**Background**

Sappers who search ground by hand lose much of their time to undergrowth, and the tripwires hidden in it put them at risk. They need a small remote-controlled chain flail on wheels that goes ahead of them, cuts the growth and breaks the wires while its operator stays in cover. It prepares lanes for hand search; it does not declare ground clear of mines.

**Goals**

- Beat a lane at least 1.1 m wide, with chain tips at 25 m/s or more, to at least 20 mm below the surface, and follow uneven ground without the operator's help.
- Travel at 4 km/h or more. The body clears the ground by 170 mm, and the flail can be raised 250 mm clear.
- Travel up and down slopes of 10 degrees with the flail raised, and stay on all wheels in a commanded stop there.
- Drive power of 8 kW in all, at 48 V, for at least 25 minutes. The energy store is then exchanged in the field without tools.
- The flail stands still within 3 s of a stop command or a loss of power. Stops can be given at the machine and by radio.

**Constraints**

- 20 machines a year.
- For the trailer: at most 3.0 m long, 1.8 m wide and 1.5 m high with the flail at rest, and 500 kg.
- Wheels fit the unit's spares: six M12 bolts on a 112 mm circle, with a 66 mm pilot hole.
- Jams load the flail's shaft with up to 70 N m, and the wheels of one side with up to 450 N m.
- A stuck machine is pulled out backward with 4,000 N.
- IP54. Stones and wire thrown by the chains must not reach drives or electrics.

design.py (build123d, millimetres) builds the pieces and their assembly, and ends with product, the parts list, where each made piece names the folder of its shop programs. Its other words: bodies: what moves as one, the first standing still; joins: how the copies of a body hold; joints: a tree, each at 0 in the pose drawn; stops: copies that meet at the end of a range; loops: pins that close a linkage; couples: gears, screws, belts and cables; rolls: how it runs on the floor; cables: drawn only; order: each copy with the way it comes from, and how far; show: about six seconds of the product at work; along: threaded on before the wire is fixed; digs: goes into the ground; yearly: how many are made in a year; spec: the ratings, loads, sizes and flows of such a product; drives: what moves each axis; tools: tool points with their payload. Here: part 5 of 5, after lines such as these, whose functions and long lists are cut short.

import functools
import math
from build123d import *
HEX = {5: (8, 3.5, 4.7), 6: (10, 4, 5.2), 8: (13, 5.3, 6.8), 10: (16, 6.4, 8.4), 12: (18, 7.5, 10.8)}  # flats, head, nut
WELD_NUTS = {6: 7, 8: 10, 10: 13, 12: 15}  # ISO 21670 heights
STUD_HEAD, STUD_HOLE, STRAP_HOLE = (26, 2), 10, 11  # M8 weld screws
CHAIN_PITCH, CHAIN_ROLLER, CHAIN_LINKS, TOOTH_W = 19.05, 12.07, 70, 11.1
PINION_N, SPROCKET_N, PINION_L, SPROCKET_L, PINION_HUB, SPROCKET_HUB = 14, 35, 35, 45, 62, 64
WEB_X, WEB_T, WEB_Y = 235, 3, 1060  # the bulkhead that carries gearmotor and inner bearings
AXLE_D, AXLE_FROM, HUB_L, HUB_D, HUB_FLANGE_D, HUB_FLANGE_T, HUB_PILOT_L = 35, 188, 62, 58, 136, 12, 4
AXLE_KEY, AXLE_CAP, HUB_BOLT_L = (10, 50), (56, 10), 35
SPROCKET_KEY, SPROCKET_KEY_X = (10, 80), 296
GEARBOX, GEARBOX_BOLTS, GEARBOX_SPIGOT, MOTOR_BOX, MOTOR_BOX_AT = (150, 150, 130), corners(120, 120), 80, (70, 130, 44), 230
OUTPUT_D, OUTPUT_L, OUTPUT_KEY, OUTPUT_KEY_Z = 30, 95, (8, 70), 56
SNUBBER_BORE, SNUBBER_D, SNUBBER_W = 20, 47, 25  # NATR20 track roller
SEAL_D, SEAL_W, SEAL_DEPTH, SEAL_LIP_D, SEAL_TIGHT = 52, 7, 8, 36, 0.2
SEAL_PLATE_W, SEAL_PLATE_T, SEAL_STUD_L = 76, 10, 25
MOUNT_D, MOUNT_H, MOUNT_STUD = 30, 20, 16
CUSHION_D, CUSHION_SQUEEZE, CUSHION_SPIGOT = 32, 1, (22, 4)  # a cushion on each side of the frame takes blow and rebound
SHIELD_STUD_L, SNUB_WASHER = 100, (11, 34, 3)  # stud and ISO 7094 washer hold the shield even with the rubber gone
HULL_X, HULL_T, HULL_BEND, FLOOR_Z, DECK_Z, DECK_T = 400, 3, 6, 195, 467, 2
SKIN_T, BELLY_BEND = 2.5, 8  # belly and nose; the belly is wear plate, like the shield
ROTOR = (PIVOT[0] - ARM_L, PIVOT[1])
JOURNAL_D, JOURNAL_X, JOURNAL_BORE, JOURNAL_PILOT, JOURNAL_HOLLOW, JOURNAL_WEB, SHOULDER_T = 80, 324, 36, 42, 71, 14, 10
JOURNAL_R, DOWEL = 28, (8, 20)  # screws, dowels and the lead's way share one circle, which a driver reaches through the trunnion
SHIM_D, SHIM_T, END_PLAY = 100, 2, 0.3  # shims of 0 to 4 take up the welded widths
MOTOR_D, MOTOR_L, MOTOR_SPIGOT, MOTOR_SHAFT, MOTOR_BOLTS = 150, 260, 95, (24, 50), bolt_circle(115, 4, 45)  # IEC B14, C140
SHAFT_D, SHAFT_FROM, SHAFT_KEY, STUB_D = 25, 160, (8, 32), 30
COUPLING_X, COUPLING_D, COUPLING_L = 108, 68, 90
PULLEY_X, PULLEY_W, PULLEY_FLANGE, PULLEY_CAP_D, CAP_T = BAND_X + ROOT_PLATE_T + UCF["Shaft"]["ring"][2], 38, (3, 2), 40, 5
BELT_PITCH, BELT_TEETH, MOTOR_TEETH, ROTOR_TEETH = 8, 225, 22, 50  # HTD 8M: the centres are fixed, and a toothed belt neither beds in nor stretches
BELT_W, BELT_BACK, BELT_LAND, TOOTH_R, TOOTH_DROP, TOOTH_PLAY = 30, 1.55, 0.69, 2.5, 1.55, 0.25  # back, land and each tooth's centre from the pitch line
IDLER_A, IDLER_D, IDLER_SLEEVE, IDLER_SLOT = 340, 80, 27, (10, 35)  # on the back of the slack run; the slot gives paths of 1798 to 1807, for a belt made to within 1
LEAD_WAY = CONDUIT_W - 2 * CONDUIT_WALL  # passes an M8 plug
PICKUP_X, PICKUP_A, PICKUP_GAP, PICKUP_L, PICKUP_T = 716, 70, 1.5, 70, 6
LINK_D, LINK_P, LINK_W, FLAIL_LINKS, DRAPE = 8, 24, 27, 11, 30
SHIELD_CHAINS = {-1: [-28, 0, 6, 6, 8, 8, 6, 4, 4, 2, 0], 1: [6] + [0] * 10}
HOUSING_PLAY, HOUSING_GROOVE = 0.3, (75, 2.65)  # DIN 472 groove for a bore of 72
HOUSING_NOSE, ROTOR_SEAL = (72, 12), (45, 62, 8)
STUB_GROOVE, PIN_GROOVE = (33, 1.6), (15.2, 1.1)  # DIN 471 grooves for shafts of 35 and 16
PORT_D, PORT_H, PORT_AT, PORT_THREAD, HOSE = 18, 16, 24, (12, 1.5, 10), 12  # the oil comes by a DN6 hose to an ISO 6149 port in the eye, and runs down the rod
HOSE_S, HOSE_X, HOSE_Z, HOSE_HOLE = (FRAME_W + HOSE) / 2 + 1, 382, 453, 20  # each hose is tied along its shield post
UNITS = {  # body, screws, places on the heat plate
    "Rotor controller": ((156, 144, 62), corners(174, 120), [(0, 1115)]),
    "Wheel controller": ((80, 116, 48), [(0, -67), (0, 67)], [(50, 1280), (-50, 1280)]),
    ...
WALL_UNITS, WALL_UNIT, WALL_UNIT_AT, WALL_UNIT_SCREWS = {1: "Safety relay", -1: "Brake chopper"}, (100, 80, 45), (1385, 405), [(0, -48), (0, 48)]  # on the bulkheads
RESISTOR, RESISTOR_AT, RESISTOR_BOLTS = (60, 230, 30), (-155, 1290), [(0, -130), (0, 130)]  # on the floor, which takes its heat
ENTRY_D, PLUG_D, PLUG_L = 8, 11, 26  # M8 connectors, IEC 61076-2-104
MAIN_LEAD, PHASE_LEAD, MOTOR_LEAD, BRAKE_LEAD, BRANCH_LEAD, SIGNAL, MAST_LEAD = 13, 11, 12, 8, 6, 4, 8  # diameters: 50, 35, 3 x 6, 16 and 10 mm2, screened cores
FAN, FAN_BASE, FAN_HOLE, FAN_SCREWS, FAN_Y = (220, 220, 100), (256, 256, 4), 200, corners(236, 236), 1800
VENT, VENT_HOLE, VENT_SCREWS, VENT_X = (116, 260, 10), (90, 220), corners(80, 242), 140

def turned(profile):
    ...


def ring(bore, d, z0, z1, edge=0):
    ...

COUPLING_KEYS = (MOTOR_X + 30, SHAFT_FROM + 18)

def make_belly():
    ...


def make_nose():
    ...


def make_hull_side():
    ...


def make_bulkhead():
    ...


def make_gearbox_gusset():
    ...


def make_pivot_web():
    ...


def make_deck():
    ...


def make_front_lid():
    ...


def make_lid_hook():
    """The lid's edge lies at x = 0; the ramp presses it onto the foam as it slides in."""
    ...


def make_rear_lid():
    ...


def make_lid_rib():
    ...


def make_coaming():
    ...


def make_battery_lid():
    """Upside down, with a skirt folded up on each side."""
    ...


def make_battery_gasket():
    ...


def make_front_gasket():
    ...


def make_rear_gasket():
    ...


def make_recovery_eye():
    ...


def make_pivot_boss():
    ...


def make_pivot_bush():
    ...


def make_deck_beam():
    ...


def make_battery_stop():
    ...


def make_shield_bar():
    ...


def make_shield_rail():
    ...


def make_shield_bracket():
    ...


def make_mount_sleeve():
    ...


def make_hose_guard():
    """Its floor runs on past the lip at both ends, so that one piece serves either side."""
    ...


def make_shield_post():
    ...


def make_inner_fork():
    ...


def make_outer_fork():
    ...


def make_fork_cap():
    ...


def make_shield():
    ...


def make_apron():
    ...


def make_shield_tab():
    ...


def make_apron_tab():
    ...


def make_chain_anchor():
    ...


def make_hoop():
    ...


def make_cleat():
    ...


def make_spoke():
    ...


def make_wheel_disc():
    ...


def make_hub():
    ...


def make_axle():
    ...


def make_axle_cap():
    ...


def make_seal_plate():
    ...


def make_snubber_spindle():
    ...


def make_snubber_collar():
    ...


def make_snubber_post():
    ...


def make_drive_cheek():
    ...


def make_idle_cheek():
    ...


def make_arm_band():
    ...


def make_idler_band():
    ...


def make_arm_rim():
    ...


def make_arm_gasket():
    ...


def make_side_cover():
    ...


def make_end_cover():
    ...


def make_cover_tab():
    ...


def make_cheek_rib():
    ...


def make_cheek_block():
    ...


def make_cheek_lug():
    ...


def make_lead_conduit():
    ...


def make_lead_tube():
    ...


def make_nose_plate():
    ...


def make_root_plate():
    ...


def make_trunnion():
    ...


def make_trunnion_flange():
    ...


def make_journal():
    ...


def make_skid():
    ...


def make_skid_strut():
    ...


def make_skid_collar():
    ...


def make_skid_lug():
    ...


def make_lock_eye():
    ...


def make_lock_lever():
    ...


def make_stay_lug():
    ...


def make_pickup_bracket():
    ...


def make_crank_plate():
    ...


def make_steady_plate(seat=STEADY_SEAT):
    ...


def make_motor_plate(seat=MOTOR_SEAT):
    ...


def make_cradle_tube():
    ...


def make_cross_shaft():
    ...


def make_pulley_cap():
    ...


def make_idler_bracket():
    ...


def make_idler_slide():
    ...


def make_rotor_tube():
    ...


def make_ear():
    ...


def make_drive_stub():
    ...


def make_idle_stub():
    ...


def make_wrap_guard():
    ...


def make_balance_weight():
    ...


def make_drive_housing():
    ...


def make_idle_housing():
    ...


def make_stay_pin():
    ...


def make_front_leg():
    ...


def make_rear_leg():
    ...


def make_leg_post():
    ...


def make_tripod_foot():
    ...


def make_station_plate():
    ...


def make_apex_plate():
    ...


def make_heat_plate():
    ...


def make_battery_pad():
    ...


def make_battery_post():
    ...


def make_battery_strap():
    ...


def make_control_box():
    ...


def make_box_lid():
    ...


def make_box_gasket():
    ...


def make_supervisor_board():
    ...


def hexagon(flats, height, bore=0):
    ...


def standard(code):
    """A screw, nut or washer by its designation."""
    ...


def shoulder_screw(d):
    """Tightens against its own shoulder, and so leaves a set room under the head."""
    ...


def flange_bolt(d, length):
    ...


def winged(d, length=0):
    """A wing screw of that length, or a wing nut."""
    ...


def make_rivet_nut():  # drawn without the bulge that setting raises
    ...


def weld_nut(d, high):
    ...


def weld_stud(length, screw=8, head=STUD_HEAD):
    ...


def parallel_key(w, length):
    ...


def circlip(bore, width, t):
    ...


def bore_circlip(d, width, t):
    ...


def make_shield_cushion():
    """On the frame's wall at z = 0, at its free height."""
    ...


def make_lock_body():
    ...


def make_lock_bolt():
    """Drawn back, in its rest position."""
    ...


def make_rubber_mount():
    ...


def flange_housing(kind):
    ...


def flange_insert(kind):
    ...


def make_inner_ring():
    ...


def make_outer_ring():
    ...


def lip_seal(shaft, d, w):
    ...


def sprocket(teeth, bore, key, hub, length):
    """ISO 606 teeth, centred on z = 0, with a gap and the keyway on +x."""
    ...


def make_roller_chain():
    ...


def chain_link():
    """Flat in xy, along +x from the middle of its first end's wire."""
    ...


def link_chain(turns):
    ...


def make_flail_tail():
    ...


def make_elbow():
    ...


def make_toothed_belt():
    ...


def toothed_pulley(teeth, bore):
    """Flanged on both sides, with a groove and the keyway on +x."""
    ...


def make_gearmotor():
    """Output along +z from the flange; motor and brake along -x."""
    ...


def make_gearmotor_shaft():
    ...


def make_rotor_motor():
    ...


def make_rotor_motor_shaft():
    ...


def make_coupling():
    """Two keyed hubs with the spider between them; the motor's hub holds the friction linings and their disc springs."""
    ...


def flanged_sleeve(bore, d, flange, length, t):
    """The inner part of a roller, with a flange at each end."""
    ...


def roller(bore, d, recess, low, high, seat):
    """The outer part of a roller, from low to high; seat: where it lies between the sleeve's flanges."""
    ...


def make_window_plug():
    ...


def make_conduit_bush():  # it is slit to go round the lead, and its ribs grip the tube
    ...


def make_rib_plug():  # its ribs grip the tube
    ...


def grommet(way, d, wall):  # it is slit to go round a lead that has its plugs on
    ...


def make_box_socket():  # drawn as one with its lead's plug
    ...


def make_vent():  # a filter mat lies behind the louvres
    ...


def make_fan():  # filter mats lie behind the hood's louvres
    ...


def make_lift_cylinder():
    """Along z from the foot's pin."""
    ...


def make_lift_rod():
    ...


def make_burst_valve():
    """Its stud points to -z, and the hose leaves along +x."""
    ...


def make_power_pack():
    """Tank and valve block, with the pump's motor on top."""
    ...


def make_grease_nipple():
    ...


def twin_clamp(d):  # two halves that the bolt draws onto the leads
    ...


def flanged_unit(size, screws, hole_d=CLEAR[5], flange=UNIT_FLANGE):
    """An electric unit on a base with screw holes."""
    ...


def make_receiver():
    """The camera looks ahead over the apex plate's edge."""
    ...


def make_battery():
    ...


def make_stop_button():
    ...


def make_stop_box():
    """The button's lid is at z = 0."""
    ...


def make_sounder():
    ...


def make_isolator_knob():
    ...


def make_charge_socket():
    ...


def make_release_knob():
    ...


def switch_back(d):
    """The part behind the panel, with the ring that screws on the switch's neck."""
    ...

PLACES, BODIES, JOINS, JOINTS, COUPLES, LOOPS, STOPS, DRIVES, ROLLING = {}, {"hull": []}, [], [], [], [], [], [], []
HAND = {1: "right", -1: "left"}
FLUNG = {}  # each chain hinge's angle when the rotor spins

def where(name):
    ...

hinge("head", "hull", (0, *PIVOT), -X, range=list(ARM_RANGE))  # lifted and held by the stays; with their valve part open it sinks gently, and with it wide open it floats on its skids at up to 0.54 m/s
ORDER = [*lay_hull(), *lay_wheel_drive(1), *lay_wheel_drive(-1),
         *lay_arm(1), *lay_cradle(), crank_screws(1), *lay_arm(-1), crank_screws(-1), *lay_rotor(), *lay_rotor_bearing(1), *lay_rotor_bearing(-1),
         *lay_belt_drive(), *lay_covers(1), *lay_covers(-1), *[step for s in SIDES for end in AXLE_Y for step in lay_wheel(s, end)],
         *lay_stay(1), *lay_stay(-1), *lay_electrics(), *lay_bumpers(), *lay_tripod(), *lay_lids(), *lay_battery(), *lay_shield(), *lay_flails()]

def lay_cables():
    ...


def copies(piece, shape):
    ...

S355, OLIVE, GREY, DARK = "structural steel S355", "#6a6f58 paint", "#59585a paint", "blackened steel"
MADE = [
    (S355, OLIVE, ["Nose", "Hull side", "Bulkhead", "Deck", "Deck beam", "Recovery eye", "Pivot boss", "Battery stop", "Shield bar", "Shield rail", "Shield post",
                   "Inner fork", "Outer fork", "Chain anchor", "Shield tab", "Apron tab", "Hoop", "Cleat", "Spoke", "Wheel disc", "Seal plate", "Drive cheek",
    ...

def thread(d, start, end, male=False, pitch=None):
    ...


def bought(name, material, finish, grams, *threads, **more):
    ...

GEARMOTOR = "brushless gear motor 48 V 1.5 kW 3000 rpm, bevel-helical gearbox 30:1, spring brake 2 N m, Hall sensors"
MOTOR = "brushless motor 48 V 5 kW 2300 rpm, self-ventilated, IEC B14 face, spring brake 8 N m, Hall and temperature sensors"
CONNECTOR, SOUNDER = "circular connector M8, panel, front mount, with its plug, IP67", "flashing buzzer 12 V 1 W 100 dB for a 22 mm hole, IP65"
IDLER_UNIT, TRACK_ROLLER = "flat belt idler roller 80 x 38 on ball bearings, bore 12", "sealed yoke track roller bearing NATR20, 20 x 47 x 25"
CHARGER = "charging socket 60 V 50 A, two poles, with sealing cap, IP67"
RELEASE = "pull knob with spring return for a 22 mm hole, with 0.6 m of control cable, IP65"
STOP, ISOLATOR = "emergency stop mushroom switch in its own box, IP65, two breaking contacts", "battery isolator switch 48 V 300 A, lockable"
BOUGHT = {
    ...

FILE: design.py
    "Shaft seal": bought("rotary shaft seal 35 x 52 x 7, type AS, nbr", "rubber", "black rubber", 18),
    "Rotor seal": bought("rotary shaft seal 45 x 62 x 8, type AS, nbr", "rubber", "black rubber", 24),
    "Sprocket": bought("sprocket 12B-1, 35 teeth, hardened, bore 35, keyway 10", "steel C45", "steel", 2500,
                       thread(8, (SPROCKET_HUB / 2, 0, SPROCKET_L / 2), (AXLE_D / 2, 0, SPROCKET_L / 2))),
    "Pinion": bought("sprocket 12B-1, 14 teeth, hardened, bore 30, keyway 8", "steel C45", "steel", 800, thread(8, (PINION_HUB / 2, 0, PINION_L / 2), (OUTPUT_D / 2, 0, PINION_L / 2))),
    "Roller chain": bought(f"drive chain ISO 606 12B, {CHAIN_LINKS} links with the connecting link", "steel", "grey steel", 1710),
    "Gearmotor": bought(GEARMOTOR, "aluminium", "grey paint", 13000, *[thread(10, (x, y, 0), (x, y, -22)) for x, y in GEARBOX_BOLTS]),
    "Gearmotor shaft": bought(GEARMOTOR, "steel", "bright steel", 1200),
    "Rotor motor": bought(MOTOR, "aluminium", "black paint", 14000, *[thread(8, (x, y, 0), (x, y, -18)) for x, y in MOTOR_BOLTS]),
    "Rotor motor shaft": bought(MOTOR, "steel", "bright steel", 800),
    "Coupling": bought("flexible jaw coupling size 24 with friction torque limiter set to 40 N m, bores 24 and 25, keyed", "steel", "steel", 1400,
                       *[thread(8, (COUPLING_D / 2, 0, x - COUPLING_X), (d / 2, 0, x - COUPLING_X)) for x, d in zip(COUPLING_KEYS, (MOTOR_SHAFT[0], SHAFT_D))]),
    "Toothed belt": bought(f"timing belt HTD 8M, {BELT_W} wide, endless, {BELT_TEETH * BELT_PITCH} long, glass cords, high-power grade (CXP, HP), at least 10 kW on {MOTOR_TEETH} teeth at 2300 rpm", "rubber", "black rubber", 260, flexible=True),
    "Motor pulley": bought(f"timing pulley HTD 8M, {MOTOR_TEETH} teeth, {BELT_W} mm belt, flanged, bore {SHAFT_D}, keyway 8", "steel C45", DARK, 490),
    "Rotor pulley": bought(f"timing pulley HTD 8M, {ROTOR_TEETH} teeth, {BELT_W} mm belt, flanged, hard anodised, bore {STUB_D}, keyway 8", "aluminium", "aluminium", 1140),
    "Idler sleeve": bought(IDLER_UNIT, "steel", "zinc steel", 45),
    "Idler roller": bought(IDLER_UNIT, "PA6", "black plastic", 250),
    "Snubber ring": bought(TRACK_ROLLER, "bearing steel 100Cr6", "bright steel", 80),
    "Snubber roller": bought(TRACK_ROLLER, "bearing steel 100Cr6", "bright steel", 166),
    "Window plug": bought("rubber blanking plug 76 x 26", "rubber", "black rubber", 17, flexible=True),
    "Grommet": bought("split sealing grommet IP54, hole 12, cable 4", "rubber", "black rubber", 1, flexible=True),
    **{piece: bought(f"split sealing grommet IP54, hole 20, cable {d}, wall {wall}", "rubber", "black rubber", 3, flexible=True)
       for piece, d, wall in (("Hose grommet", HOSE, WEB_T), ("Deck grommet", HOSE, DECK_T), ("Mast grommet", MAST_LEAD, DECK_T))},
    "Box socket": bought(CONNECTOR, "brass", "nickel", 12, thread(ENTRY_D, -0.5, -8, True, 0.5)),
    "Socket nut": bought(CONNECTOR, "brass", "nickel", 1, thread(ENTRY_D, 0, 3, pitch=0.5)),
    "Power clamp": bought(f"twin cable clamp 2 x {MAIN_LEAD}", "PP", "green plastic", 25),
    "Signal clamp": bought(f"twin cable clamp 2 x {SIGNAL}", "PP", "green plastic", 30),
    "Fan": bought("roof filter fan 48 V 70 W, 300 m3/h at 150 Pa, IP54, with M8 plug", "ABS", OLIVE, 1900),
    "Vent": bought("louvred outlet filter 260 x 116, IP54", "ABS", "dark grey plastic", 150),
    "Grease nipple": bought("straight grease nipple M6", "steel", "zinc steel", 3, thread(6, 0, -5.5, True)),
    "Rubber mount": bought("rubber buffer mount 30 x 20 M8, stud 16 mm and tapped hole", "rubber with steel ends", "black rubber", 42,
                           thread(8, 0, 12), thread(8, MOUNT_H, MOUNT_H + MOUNT_STUD, True)),
    "Battery": bought("LiFePO4 battery 48 V 100 Ah, 250 A, with BMS protection, thermistor, insulated plug-in poles, handles, a data plug and a fused 50 A charging plug", "ABS", "black plastic", 38000),
    "Rotor controller": bought("brushless motor controller 48 V 300 A peak, regenerative, with enable and quick-stop inputs and brake output", "aluminium", "aluminium", 2200),
    "Wheel controller": bought("brushless motor controller 48 V 80 A peak, with enable and quick-stop inputs and brake output", "aluminium", "aluminium", 650),
    "Fuse block": bought("fuse block 58 V: one bus with fuses 175 A, 100 A, 2 x 60 A and 15 A, one with 2 x 5 A, and minus bar", "PBT", "black plastic", 450),
    "Contactor": bought("contactor 48 V 300 A, coil 12 V 6 W, with precharge", "PBT", "black plastic", 600),
    "Safety relay": bought("safety relay 12 V 3 W in a terminal box, two channels with cross-fault detection, monitored reset, instant and 3 s delayed contacts", "PC", "yellow plastic", 350),
    "Brake chopper": bought("brake chopper 48 V 120 A, switching at 56 V", "aluminium", "aluminium", 450),
    "Brake resistor": bought("aluminium-housed brake resistor 0.56 ohm, 6 kW for 3 s", "aluminium", "aluminium", 800),
    "Converter": bought("DC converter 48 V to 12 V 60 W", "aluminium", "aluminium", 260),
    "Main fuse": bought("fuse 250 A 58 V in holder", "PBT", "red plastic", 150),
    "Tilt sensor": bought("tilt sensor 5 V, two axes, analogue", "PBT", "black plastic", 45),
    "Pickup": bought("inductive sensor M12 x 1, 12 V, NPN, with M8 plug", "brass", "nickel", 30, thread(12, 0, PICKUP_L, True, 1)),
    "Pickup lock nut": {"bought": "ISO4035 M12x1"},
    "Receiver": bought("two-way radio receiver 5 V with camera, aerial, plug, two stop contacts and a start contact, IP67", "ASA", "light grey plastic", 50),
    "Stop button": bought(STOP, "PA6", "red plastic", 28, thread(22, -0.5, -13, True, 1.5)),
    "Stop contacts": bought(STOP, "PC", "yellow plastic", 150, thread(22, 0, -16, pitch=1.5)),
    "Sounder": bought(SOUNDER, "PC", "orange plastic", 10, thread(22, -0.5, -13, True, 1.5)),
    "Sounder body": bought(SOUNDER, "PA6", "black plastic", 25, thread(22, -SKIN_T, -16, pitch=1.5)),

    "Charge socket": bought(CHARGER, "PA6", "black plastic", 18, thread(22, -0.5, -13, True, 1.5)),
    "Charge terminals": bought(CHARGER, "PA6", "black plastic", 28, thread(22, -SKIN_T, -16, pitch=1.5)),
    "Release knob": bought(RELEASE, "PA6", "yellow plastic", 20, thread(22, -0.5, -13, True, 1.5)),
    "Release body": bought(RELEASE, "PA6", "black plastic", 28, thread(22, -SKIN_T, -16, pitch=1.5)),
    "Isolator knob": bought(ISOLATOR, "PA6", "red plastic", 50, thread(22, -0.5, -13, True, 1.5)),
    "Isolator": bought(ISOLATOR, "PA6", "black plastic", 230, thread(22, -SKIN_T, -16, pitch=1.5)),
}

if __name__ == "__main__":
    assembly = Compound(children=[
        *copies("Belly", make_belly()),  # Belly
        *copies("Stud M8x25", weld_stud(25)),  # Stud M8x25
        *copies("Stud M8x10", weld_stud(10)),  # Stud M8x10
        *copies("Battery stop", make_battery_stop()),  # Battery stop
        *copies("Battery post", make_battery_post()),  # Battery post
        *copies("Bulkhead", make_bulkhead()),  # Bulkhead
        *copies("Gearbox gusset", make_gearbox_gusset()),  # Gearbox gusset
        *copies("Snubber post", make_snubber_post()),  # Snubber post
        *copies("Nose", make_nose()),  # Nose
        *copies("Hull side", make_hull_side()),  # Hull side
        *copies("Pivot boss", make_pivot_boss()),  # Pivot boss
        *copies("Pivot web", make_pivot_web()),  # Pivot web
        *copies("Lock eye", make_lock_eye()),  # Lock eye
        *copies("Deck", make_deck()),  # Deck
        *copies("Deck beam", make_deck_beam()),  # Deck beam
        *copies("Lid hook", make_lid_hook()),  # Lid hook
        *copies("Weld nut M6", weld_nut(6, WELD_NUTS[6])),  # Weld nut M6
        *copies("Weld nut M8", weld_nut(8, WELD_NUTS[8])),  # Weld nut M8
        *copies("Weld nut M12", weld_nut(12, WELD_NUTS[12])),  # Weld nut M12
        *copies("Recovery eye", make_recovery_eye()),  # Recovery eye
        *copies("Shield bar", make_shield_bar()),  # Shield bar
        *copies("Shield post", make_shield_post()),  # Shield post
        *copies("Shield rail", make_shield_rail()),  # Shield rail
        *copies("Shield bracket", make_shield_bracket()),  # Shield bracket
        *copies("Hose guard", make_hose_guard()),  # Hose guard
        *copies("Inner fork", make_inner_fork()),  # Inner fork
        *copies("Outer fork", make_outer_fork()),  # Outer fork
        *copies("Fork cap", make_fork_cap()),  # Fork cap
        *copies("Chain anchor", make_chain_anchor()),  # Chain anchor
        *copies("Pivot bush", make_pivot_bush()),  # Pivot bush
        *copies("Grease nipple", make_grease_nipple()),  # Grease nipple
        *copies("Cap screw M6x14", standard("ISO4762 M6x14")),  # Cap screw M6x14
        *copies("Seal stud", weld_stud(SEAL_STUD_L, 6, (18, 2))),  # Seal stud
        *copies("Seal nut", weld_nut(6, WELD_NUTS[6])),  # Seal nut
        *copies("Axle", make_axle()),  # Axle
        *copies("Key 10x80", parallel_key(10, 80)),  # Key 10x80
        *copies("Seal plate", make_seal_plate()),  # Seal plate
        *copies("Shaft seal", lip_seal(AXLE_D, SEAL_D, SEAL_W)),  # Shaft seal
        *copies("Axle bearing", flange_housing("Axle")),  # Axle bearing
        *copies("Axle bearing insert", flange_insert("Axle")),  # Axle bearing insert
        *copies("Sprocket", sprocket(SPROCKET_N, AXLE_D, SPROCKET_KEY[0], SPROCKET_HUB, SPROCKET_L)),  # Sprocket
        *copies("Washer M12", standard("ISO7089 M12")),  # Washer M12
        *copies("Bolt M12x35", standard("ISO4017 M12x35")),  # Bolt M12x35
        *copies("Set screw M8x12", standard("ISO4026 M8x12")),  # Set screw M8x12
        *copies("Set screw M8x6", standard("ISO4026 M8x6")),  # Set screw M8x6
        *copies("Set screw M6x5", standard("ISO4026 M6x5")),  # Set screw M6x5
        *copies("Gearmotor", make_gearmotor()),  # Gearmotor
        *copies("Gearmotor shaft", make_gearmotor_shaft()),  # Gearmotor shaft
        *copies("Bolt M10x20", standard("ISO4017 M10x20")),  # Bolt M10x20
        *copies("Key 8x70", parallel_key(8, 70)),  # Key 8x70
        *copies("Pinion", sprocket(PINION_N, OUTPUT_D, OUTPUT_KEY[0], PINION_HUB, PINION_L)),  # Pinion
        *copies("Roller chain", make_roller_chain()),  # Roller chain
        *copies("Snubber spindle", make_snubber_spindle()),  # Snubber spindle
        *copies("Snubber ring", flanged_sleeve(SNUBBER_BORE, 30, 37, SNUBBER_W, 2.4)),  # Snubber ring
        *copies("Snubber roller", roller(30.1, SNUBBER_D, 37.2, 0.5, SNUBBER_W - 0.5, (2.5, SNUBBER_W - 2.5))),  # Snubber roller
        *copies("Snubber collar", make_snubber_collar()),  # Snubber collar
        *copies("Bolt M12x110", standard("ISO4017 M12x110")),  # Bolt M12x110
        *copies("Nut M12", standard("ISO7040 M12")),  # Nut M12
        *copies("Drive cheek", make_drive_cheek()),  # Drive cheek
        *copies("Nose plate", make_nose_plate()),  # Nose plate
        *copies("Root plate", make_root_plate()),  # Root plate
        *copies("Pickup bracket", make_pickup_bracket()),  # Pickup bracket
        *copies("Lead conduit", make_lead_conduit()),  # Lead conduit
        *copies("Lead tube", make_lead_tube()),  # Lead tube
        *copies("Arm band", make_arm_band()),  # Arm band
        *copies("Idler band", make_idler_band()),  # Idler band
        *copies("Idler bracket", make_idler_bracket()),  # Idler bracket
        *copies("Cheek rib", make_cheek_rib()),  # Cheek rib
        *copies("Cheek block", make_cheek_block()),  # Cheek block
        *copies("Cheek lug", make_cheek_lug()),  # Cheek lug
        *copies("Arm rim", make_arm_rim()),  # Arm rim
        *copies("Trunnion", make_trunnion()),  # Trunnion
        *copies("Trunnion flange", make_trunnion_flange()),  # Trunnion flange
        *copies("Bolt M8x8", standard("ISO4017 M8x8")),  # Bolt M8x8
        *copies("Journal", make_journal()),  # Journal
        *copies("Lock lever", make_lock_lever()),  # Lock lever
        *copies("Lock body", make_lock_body()),  # Lock body
        *copies("Lock bolt", make_lock_bolt()),  # Lock bolt
        *copies("Elbow", make_elbow()),  # Elbow
        *copies("Skid", make_skid()),  # Skid
        *copies("Skid strut", make_skid_strut()),  # Skid strut
        *copies("Skid collar", make_skid_collar()),  # Skid collar
        *copies("Skid lug", make_skid_lug()),  # Skid lug
        *copies("Stay lug", make_stay_lug()),  # Stay lug
        *copies("Weld nut M10", weld_nut(10, WELD_NUTS[10])),  # Weld nut M10
        *copies("Shim", turned(ring(JOURNAL_D, SHIM_D, 0, SHIM_T))),  # Shim
        *copies("Cradle tube", make_cradle_tube()),  # Cradle tube
        *copies("Motor plate", make_motor_plate()),  # Motor plate
        *copies("Steady plate", make_steady_plate()),  # Steady plate
        *copies("Crank plate", make_crank_plate()),  # Crank plate
        *copies("Rotor motor", make_rotor_motor()),  # Rotor motor
        *copies("Rotor motor shaft", make_rotor_motor_shaft()),  # Rotor motor shaft
        *copies("Coupling", make_coupling()),  # Coupling
        *copies("Key 8x32", parallel_key(8, 32)),  # Key 8x32
        *copies("Bolt M8x20", standard("ISO4017 M8x20")),  # Bolt M8x20
        *copies("Bolt M8x25", standard("ISO4017 M8x25")),  # Bolt M8x25
        *copies("Shaft bearing", flange_housing("Shaft")),  # Shaft bearing
        *copies("Shaft bearing insert", flange_insert("Shaft")),  # Shaft bearing insert
        *copies("Steady bearing", flange_housing("Steady")),  # Steady bearing
        *copies("Steady bearing insert", flange_insert("Steady")),  # Steady bearing insert
        *copies("Bolt M10x25", standard("ISO4017 M10x25")),  # Bolt M10x25
        *copies("Dowel 8x20", turned(ring(0, DOWEL[0], 0, DOWEL[1], 0.6))),  # Dowel 8x20
        *copies("Rotor tube", make_rotor_tube()),  # Rotor tube
        *copies("Drive stub", make_drive_stub()),  # Drive stub
        *copies("Idle stub", make_idle_stub()),  # Idle stub
        *copies("Ear", make_ear()),  # Ear
        *copies("Balance weight", make_balance_weight()),  # Balance weight
        *copies("Drive housing", make_drive_housing()),  # Drive housing
        *copies("Idle housing", make_idle_housing()),  # Idle housing
        *copies("Wrap guard", make_wrap_guard()),  # Wrap guard
        *copies("Rotor seal", lip_seal(*ROTOR_SEAL)),  # Rotor seal
        *copies("Rotor bearing", make_outer_ring()),  # Rotor bearing
        *copies("Rotor bearing inner", make_inner_ring()),  # Rotor bearing inner
        *copies("Circlip 35", circlip(STUB_GROOVE[0], 3.9, 1.5)),  # Circlip 35
        *copies("Circlip 72", bore_circlip(HOUSING_GROOVE[0], 6.4, 2.5)),  # Circlip 72
        *copies("Idle cheek", make_idle_cheek()),  # Idle cheek
        *copies("Cross shaft", make_cross_shaft()),  # Cross shaft
        *copies("Pickup", turned(ring(0, 12, 0, PICKUP_L, 0.5))),  # Pickup
        *copies("Pickup lock nut", hexagon(HEX[12][0], 6, 12)),  # Pickup lock nut
        *copies("Conduit bush", make_conduit_bush()),  # Conduit bush
        *copies("Rotor pulley", toothed_pulley(ROTOR_TEETH, STUB_D)),  # Rotor pulley
        *copies("Pulley cap", make_pulley_cap()),  # Pulley cap
        *copies("Sunk screw M6x16", standard("ISO10642 M6x16")),  # Sunk screw M6x16
        *copies("Motor pulley", toothed_pulley(MOTOR_TEETH, SHAFT_D)),  # Motor pulley
        *copies("Toothed belt", make_toothed_belt()),  # Toothed belt
        *copies("Idler slide", make_idler_slide()),  # Idler slide
        *copies("Bolt M8x60", standard("ISO4017 M8x60")),  # Bolt M8x60
        *copies("Idler sleeve", flanged_sleeve(12.2, 25, 30, IDLER_SLEEVE, 2.9)),  # Idler sleeve
        *copies("Idler roller", roller(25.1, IDLER_D, 40, 1, PULLEY_W + 1, (3, IDLER_SLEEVE - 3))),  # Idler roller
        *copies("Bolt M12x50", standard("ISO4017 M12x50")),  # Bolt M12x50
        *copies("Window plug", make_window_plug()),  # Window plug
        *copies("Arm gasket", make_arm_gasket()),  # Arm gasket
        *copies("Side cover", make_side_cover()),  # Side cover
        *copies("End cover", make_end_cover()),  # End cover
        *copies("Cover tab", make_cover_tab()),  # Cover tab
        *copies("Cover screw", shoulder_screw(5)),  # Cover screw
        *copies("Button screw M5x10", standard("ISO7380 M5x10")),  # Button screw M5x10
        *copies("Key 10x50", parallel_key(10, 50)),  # Key 10x50
        *copies("Hub", make_hub()),  # Hub
        *copies("Axle cap", make_axle_cap()),  # Axle cap
        *copies("Hub bolt", flange_bolt(12, HUB_BOLT_L)),  # Hub bolt
        *copies("Wheel disc", make_wheel_disc()),  # Wheel disc
        *copies("Hoop", make_hoop()),  # Hoop
        *copies("Spoke", make_spoke()),  # Spoke
        *copies("Cleat", make_cleat()),  # Cleat
        *copies("Bolt M12x20", standard("ISO4017 M12x20")),  # Bolt M12x20
        *copies("Lift cylinder", make_lift_cylinder()),  # Lift cylinder
        *copies("Lift rod", make_lift_rod()),  # Lift rod
        *copies("Burst valve", make_burst_valve()),  # Burst valve
        *copies("Power pack", make_power_pack()),  # Power pack
        *copies("Cap screw M8x25", standard("ISO4762 M8x25")),  # Cap screw M8x25
        *copies("Stay pin", make_stay_pin()),  # Stay pin
        *copies("Circlip 16", circlip(PIN_GROOVE[0], 2.2, 1)),  # Circlip 16
        *copies("Heat plate", make_heat_plate()),  # Heat plate
        *copies("Nut M8", standard("ISO7040 M8")),  # Nut M8
        *copies("Rotor controller", flanged_unit(*UNITS["Rotor controller"][:2])),  # Rotor controller
        *copies("Cap screw M5x12", standard("ISO4762 M5x12")),  # Cap screw M5x12
        *copies("Wheel controller", flanged_unit(*UNITS["Wheel controller"][:2])),  # Wheel controller
        *copies("Fuse block", flanged_unit(*UNITS["Fuse block"][:2])),  # Fuse block
        *copies("Contactor", flanged_unit(*UNITS["Contactor"][:2])),  # Contactor
        *copies("Converter", flanged_unit(*UNITS["Converter"][:2])),  # Converter
        *copies("Main fuse", flanged_unit(*UNITS["Main fuse"][:2])),  # Main fuse
        *copies("Tilt sensor", flanged_unit(*UNITS["Tilt sensor"][:2])),  # Tilt sensor
        *copies("Safety relay", flanged_unit(WALL_UNIT, WALL_UNIT_SCREWS)),  # Safety relay
        *copies("Brake chopper", flanged_unit(WALL_UNIT, WALL_UNIT_SCREWS)),  # Brake chopper
        *copies("Brake resistor", flanged_unit(RESISTOR, RESISTOR_BOLTS, STUD_HOLE)),  # Brake resistor
        *copies("Control box", make_control_box()),  # Control box
        *copies("Box socket", make_box_socket()),  # Box socket
        *copies("Socket nut", hexagon(11, 3, ENTRY_D)),  # Socket nut
        *copies("Grommet", grommet(LEAD_WAY, SIGNAL, DECK_T)),  # Grommet
        *copies("Hose grommet", grommet(HOSE_HOLE, HOSE, WEB_T)),  # Hose grommet
        *copies("Deck grommet", grommet(HOSE_HOLE, HOSE, DECK_T)),  # Deck grommet
        *copies("Mast grommet", grommet(HOSE_HOLE, MAST_LEAD, DECK_T)),  # Mast grommet
        *copies("Rubber mount", make_rubber_mount()),  # Rubber mount
        *copies("Supervisor board", make_supervisor_board()),  # Supervisor board
        *copies("Tapping screw 2.9x13", standard("TAPPING 2.9x13")),  # Tapping screw 2.9x13
        *copies("Box gasket", make_box_gasket()),  # Box gasket
        *copies("Box lid", make_box_lid()),  # Box lid
        *copies("Stop button", make_stop_button()),  # Stop button
        *copies("Stop contacts", make_stop_box()),  # Stop contacts
        *copies("Sounder", make_sounder()),  # Sounder
        *copies("Sounder body", switch_back(30)),  # Sounder body
        *copies("Isolator knob", make_isolator_knob()),  # Isolator knob
        *copies("Isolator", switch_back(64)),  # Isolator
        *copies("Charge socket", make_charge_socket()),  # Charge socket
        *copies("Charge terminals", switch_back(30)),  # Charge terminals
        *copies("Release knob", make_release_knob()),  # Release knob
        *copies("Release body", switch_back(30)),  # Release body
        *copies("Signal clamp", twin_clamp(SIGNAL)),  # Signal clamp
        *copies("Power clamp", twin_clamp(MAIN_LEAD)),  # Power clamp
        *copies("Bolt M6x40", standard("ISO4017 M6x40")),  # Bolt M6x40
        *copies("Fan", make_fan()),  # Fan
        *copies("Vent", make_vent()),  # Vent
        *copies("Cap screw M5x16", standard("ISO4762 M5x16")),  # Cap screw M5x16
        *copies("Button screw M5x20", standard("ISO7380 M5x20")),  # Button screw M5x20
        *copies("Nut M5", standard("ISO7040 M5")),  # Nut M5
        *copies("Battery pad", make_battery_pad()),  # Battery pad
        *copies("Battery", make_battery()),  # Battery
        *copies("Battery strap", make_battery_strap()),  # Battery strap
        *copies("Wing nut", winged(8)),  # Wing nut
        *copies("Battery gasket", make_battery_gasket()),  # Battery gasket
        *copies("Battery lid", make_battery_lid()),  # Battery lid
        *copies("Wing screw", winged(6, 16)),  # Wing screw
        *copies("Wide washer", turned(ring(8.4, 24, 0, STUD_HEAD[1]))),  # Wide washer
        *copies("Front gasket", make_front_gasket()),  # Front gasket
        *copies("Front lid", make_front_lid()),  # Front lid
        *copies("Lid screw", shoulder_screw(6)),  # Lid screw
        *copies("Rear gasket", make_rear_gasket()),  # Rear gasket
        *copies("Rear lid", make_rear_lid()),  # Rear lid
        *copies("Lid rib", make_lid_rib()),  # Lid rib
        *copies("Coaming", make_coaming()),  # Coaming
        *copies("Rivet nut", make_rivet_nut()),  # Rivet nut
        *copies("Rib plug", make_rib_plug()),  # Rib plug
        *copies("Apex plate", make_apex_plate()),  # Apex plate
        *copies("Front leg", make_front_leg()),  # Front leg
        *copies("Tripod foot", make_tripod_foot()),  # Tripod foot
        *copies("Rear leg", make_rear_leg()),  # Rear leg
        *copies("Leg post", make_leg_post()),  # Leg post
        *copies("Station plate", make_station_plate()),  # Station plate
        *copies("Receiver", make_receiver()),  # Receiver
        *copies("Shield", make_shield()),  # Shield
        *copies("Apron", make_apron()),  # Apron
        *copies("Shield tab", make_shield_tab()),  # Shield tab
        *copies("Apron tab", make_apron_tab()),  # Apron tab
        *copies("Shield stud", weld_stud(SHIELD_STUD_L, 10, (CUSHION_D, STUD_HEAD[1]))),  # Shield stud
        *copies("Shield cushion", make_shield_cushion()),  # Shield cushion
        *copies("Mount sleeve", make_mount_sleeve()),  # Mount sleeve
        *copies("Snubbing washer", turned(ring(*SNUB_WASHER[:2], 0, SNUB_WASHER[2]))),  # Snubbing washer
        *copies("Nut M10", standard("ISO7040 M10")),  # Nut M10
        *copies("Right shield chain", link_chain(SHIELD_CHAINS[1])),  # Right shield chain
        *copies("Flange bolt", flange_bolt(10, 20)),  # Flange bolt
        *copies("Arm chain", link_chain([0] * 7)),  # Arm chain
        *copies("Left shield chain", link_chain(SHIELD_CHAINS[-1])),  # Left shield chain
        *copies("Flail link", Part([chain_link()])),  # Flail link
        *copies("Flail tail", make_flail_tail()),  # Flail tail
        *copies("Flail bolt", shoulder_screw(8)),  # Flail bolt
        *copies("Flail nut", standard("ISO7040 M8")),  # Flail nut
        *copies("Flail chain", link_chain([0] * FLAIL_LINKS)),  # Flail chain
    ])

product = {
    "name": "Remote-controlled chain flail",
    "yearly": 20,
    "pieces": {**{piece: {"folder": piece.lower().replace(" ", "_"), "material": material, "finish": finish} for material, finish, pieces in MADE for piece in pieces}, **BOUGHT},
    "bodies": BODIES,
    # Welds are MAG, and TIG on aluminium and on walls under 2; each hoop is closed by a butt weld; weld screws are welded tight all round their heads.
    # The wear plate, 4 thick at most, is welded at room temperature with soft, low-hydrogen wire. The hull's outer seams are dressed smooth.
    # Every screw in a tapped metal hole or weld nut, but for the wing screws, takes medium threadlocker, which seals it too; seal plates, tripod feet and receiver are bedded in sealant.
    "joins": JOINS,
    "joints": JOINTS,
    "stops": STOPS,
    "loops": LOOPS,
    "couples": COUPLES,
    "drives": DRIVES,
    "tools": [{"on": "Rotor tube-1", "at": [0, *ROTOR], "payload_kg": 0}],  # the flail is its only load
    "rolls": {"along": [0, -1, 0], "wheels": ROLLING},
    "digs": [name for body in FLUNG for name in BODIES[body] if not name.startswith("Flail link")],
    # 48 V rail: battery, 250 A -> 250 A fuse -> isolator -> the fuse block's standing bus, and -> contactor -> its switched bus, all 50 mm2; minus returns to the block's bar.
    #   The supervisor holds the sum of the drives to 250 A. The charging socket's two leads go to the battery's own fused port, 50 A, in 10 mm2.
    #   Rotor motor, 120 A (190 A peak in the phases): rotor controller behind 175 A; 35 mm2 feeds and three phases; one lead for Hall and temperature sensors, one from the brake output, 0.6 A.
    #   Each gear motor, 36 A (60 A peak): wheel controller behind 60 A; 10 mm2 feeds, 3 x 6 mm2 phases, Hall lead, and a lead from the brake output, 0.5 A.
    #   Power pack, 8 A: behind 15 A, 2 x 1.5 mm2; one hose to each stay.
    #   Brake chopper and its resistor, 100 A, 5.6 kW: behind 100 A, 2 x 16 mm2. With a full or cut-off battery they take all of a quick stop: 2.8 kW from the rotor and 0.8 from the wheels.
    #   Standing bus: converter and fan, 1.5 A each, each behind its own 5 A fuse.
    # 12 V rail: converter, 5 A -> socket "supply" -> 3 A fuse on the board.
    #   The board's MOSFETs switch the contactor's coil, 0.5 A (socket "contactor"), the pump's relay, 0.1 A, the float valve, 0.7 A, pulsed to lower gently ("lift"), and the sounder, 0.1 A ("sounder").
    #   Pickup, 10 mA: socket "pickup". Safety relay, 0.25 A: socket "stop", which brings back its instant and its delayed contact.
    #   Two channels run from the safety relay through both stop buttons and the radio's two stop contacts, without software.
    #   When one opens, the instant contact drops the three quick-stop inputs and the lift: the head stays where it is, the wheels ramp down at 0.15 g, and the rotor brakes in 1.5 s.
    #   3 s later the delayed contact drops the enables and the contactor, and the spring brakes hold. Only the radio's start contact resets the relay; the sounder warns before a start.
    #   If its controller trips or the supply fails, the rotor motor's spring brake stops the rotor in 2.5 s.
    # 5 V rail: the board's regulator, 1 A: processor, tilt sensor (socket "tilt"), and receiver (0.3 A, socket "receiver", by the relay's terminal box and up the front leg).
    #   Speed commands, quick stops and enables: sockets "rotor", "left wheel", "right wheel". The pack's charge, current and temperature: socket "battery", and on by radio.
    "cables": lay_cables(),
    "order": ORDER,
    "show": [{"move": {"head": 18, "rotor": 360, **FLUNG}, "seconds": 2.5},
             *[{"move": {"rotor": 360 + 1080 * k, "roll": 400 * k, "head": lift}, "seconds": 1.8, "steady": True} for k, lift in enumerate((0, 0, 10), 1)]],
    "spec": {"grams": 365000,
             "size": [2630, 1600, 1270], "volts": 48, "watts": 8000, "ip": 54,
             "mates": [["Hub-1", "PCD 112"]],
             "flows": [{"of": "air", "bar": 0, "in": list((where("Fan-1") * Pos(0, 0, 0.75 * FAN[2])).position), "out": list((at * Pos(0, 0, VENT[2] / 4)).position)} for at in PLACES["Vent"]],
             "loads": [{"joint": "rotor", "newton_metres": 70}, *[{"joint": f"{side} rear wheel", "newton_metres": 450} for side in HAND.values()],
                       {"on": "Recovery eye-1", "newtons": 4000, "way": [0, 1, 0]}]},
}
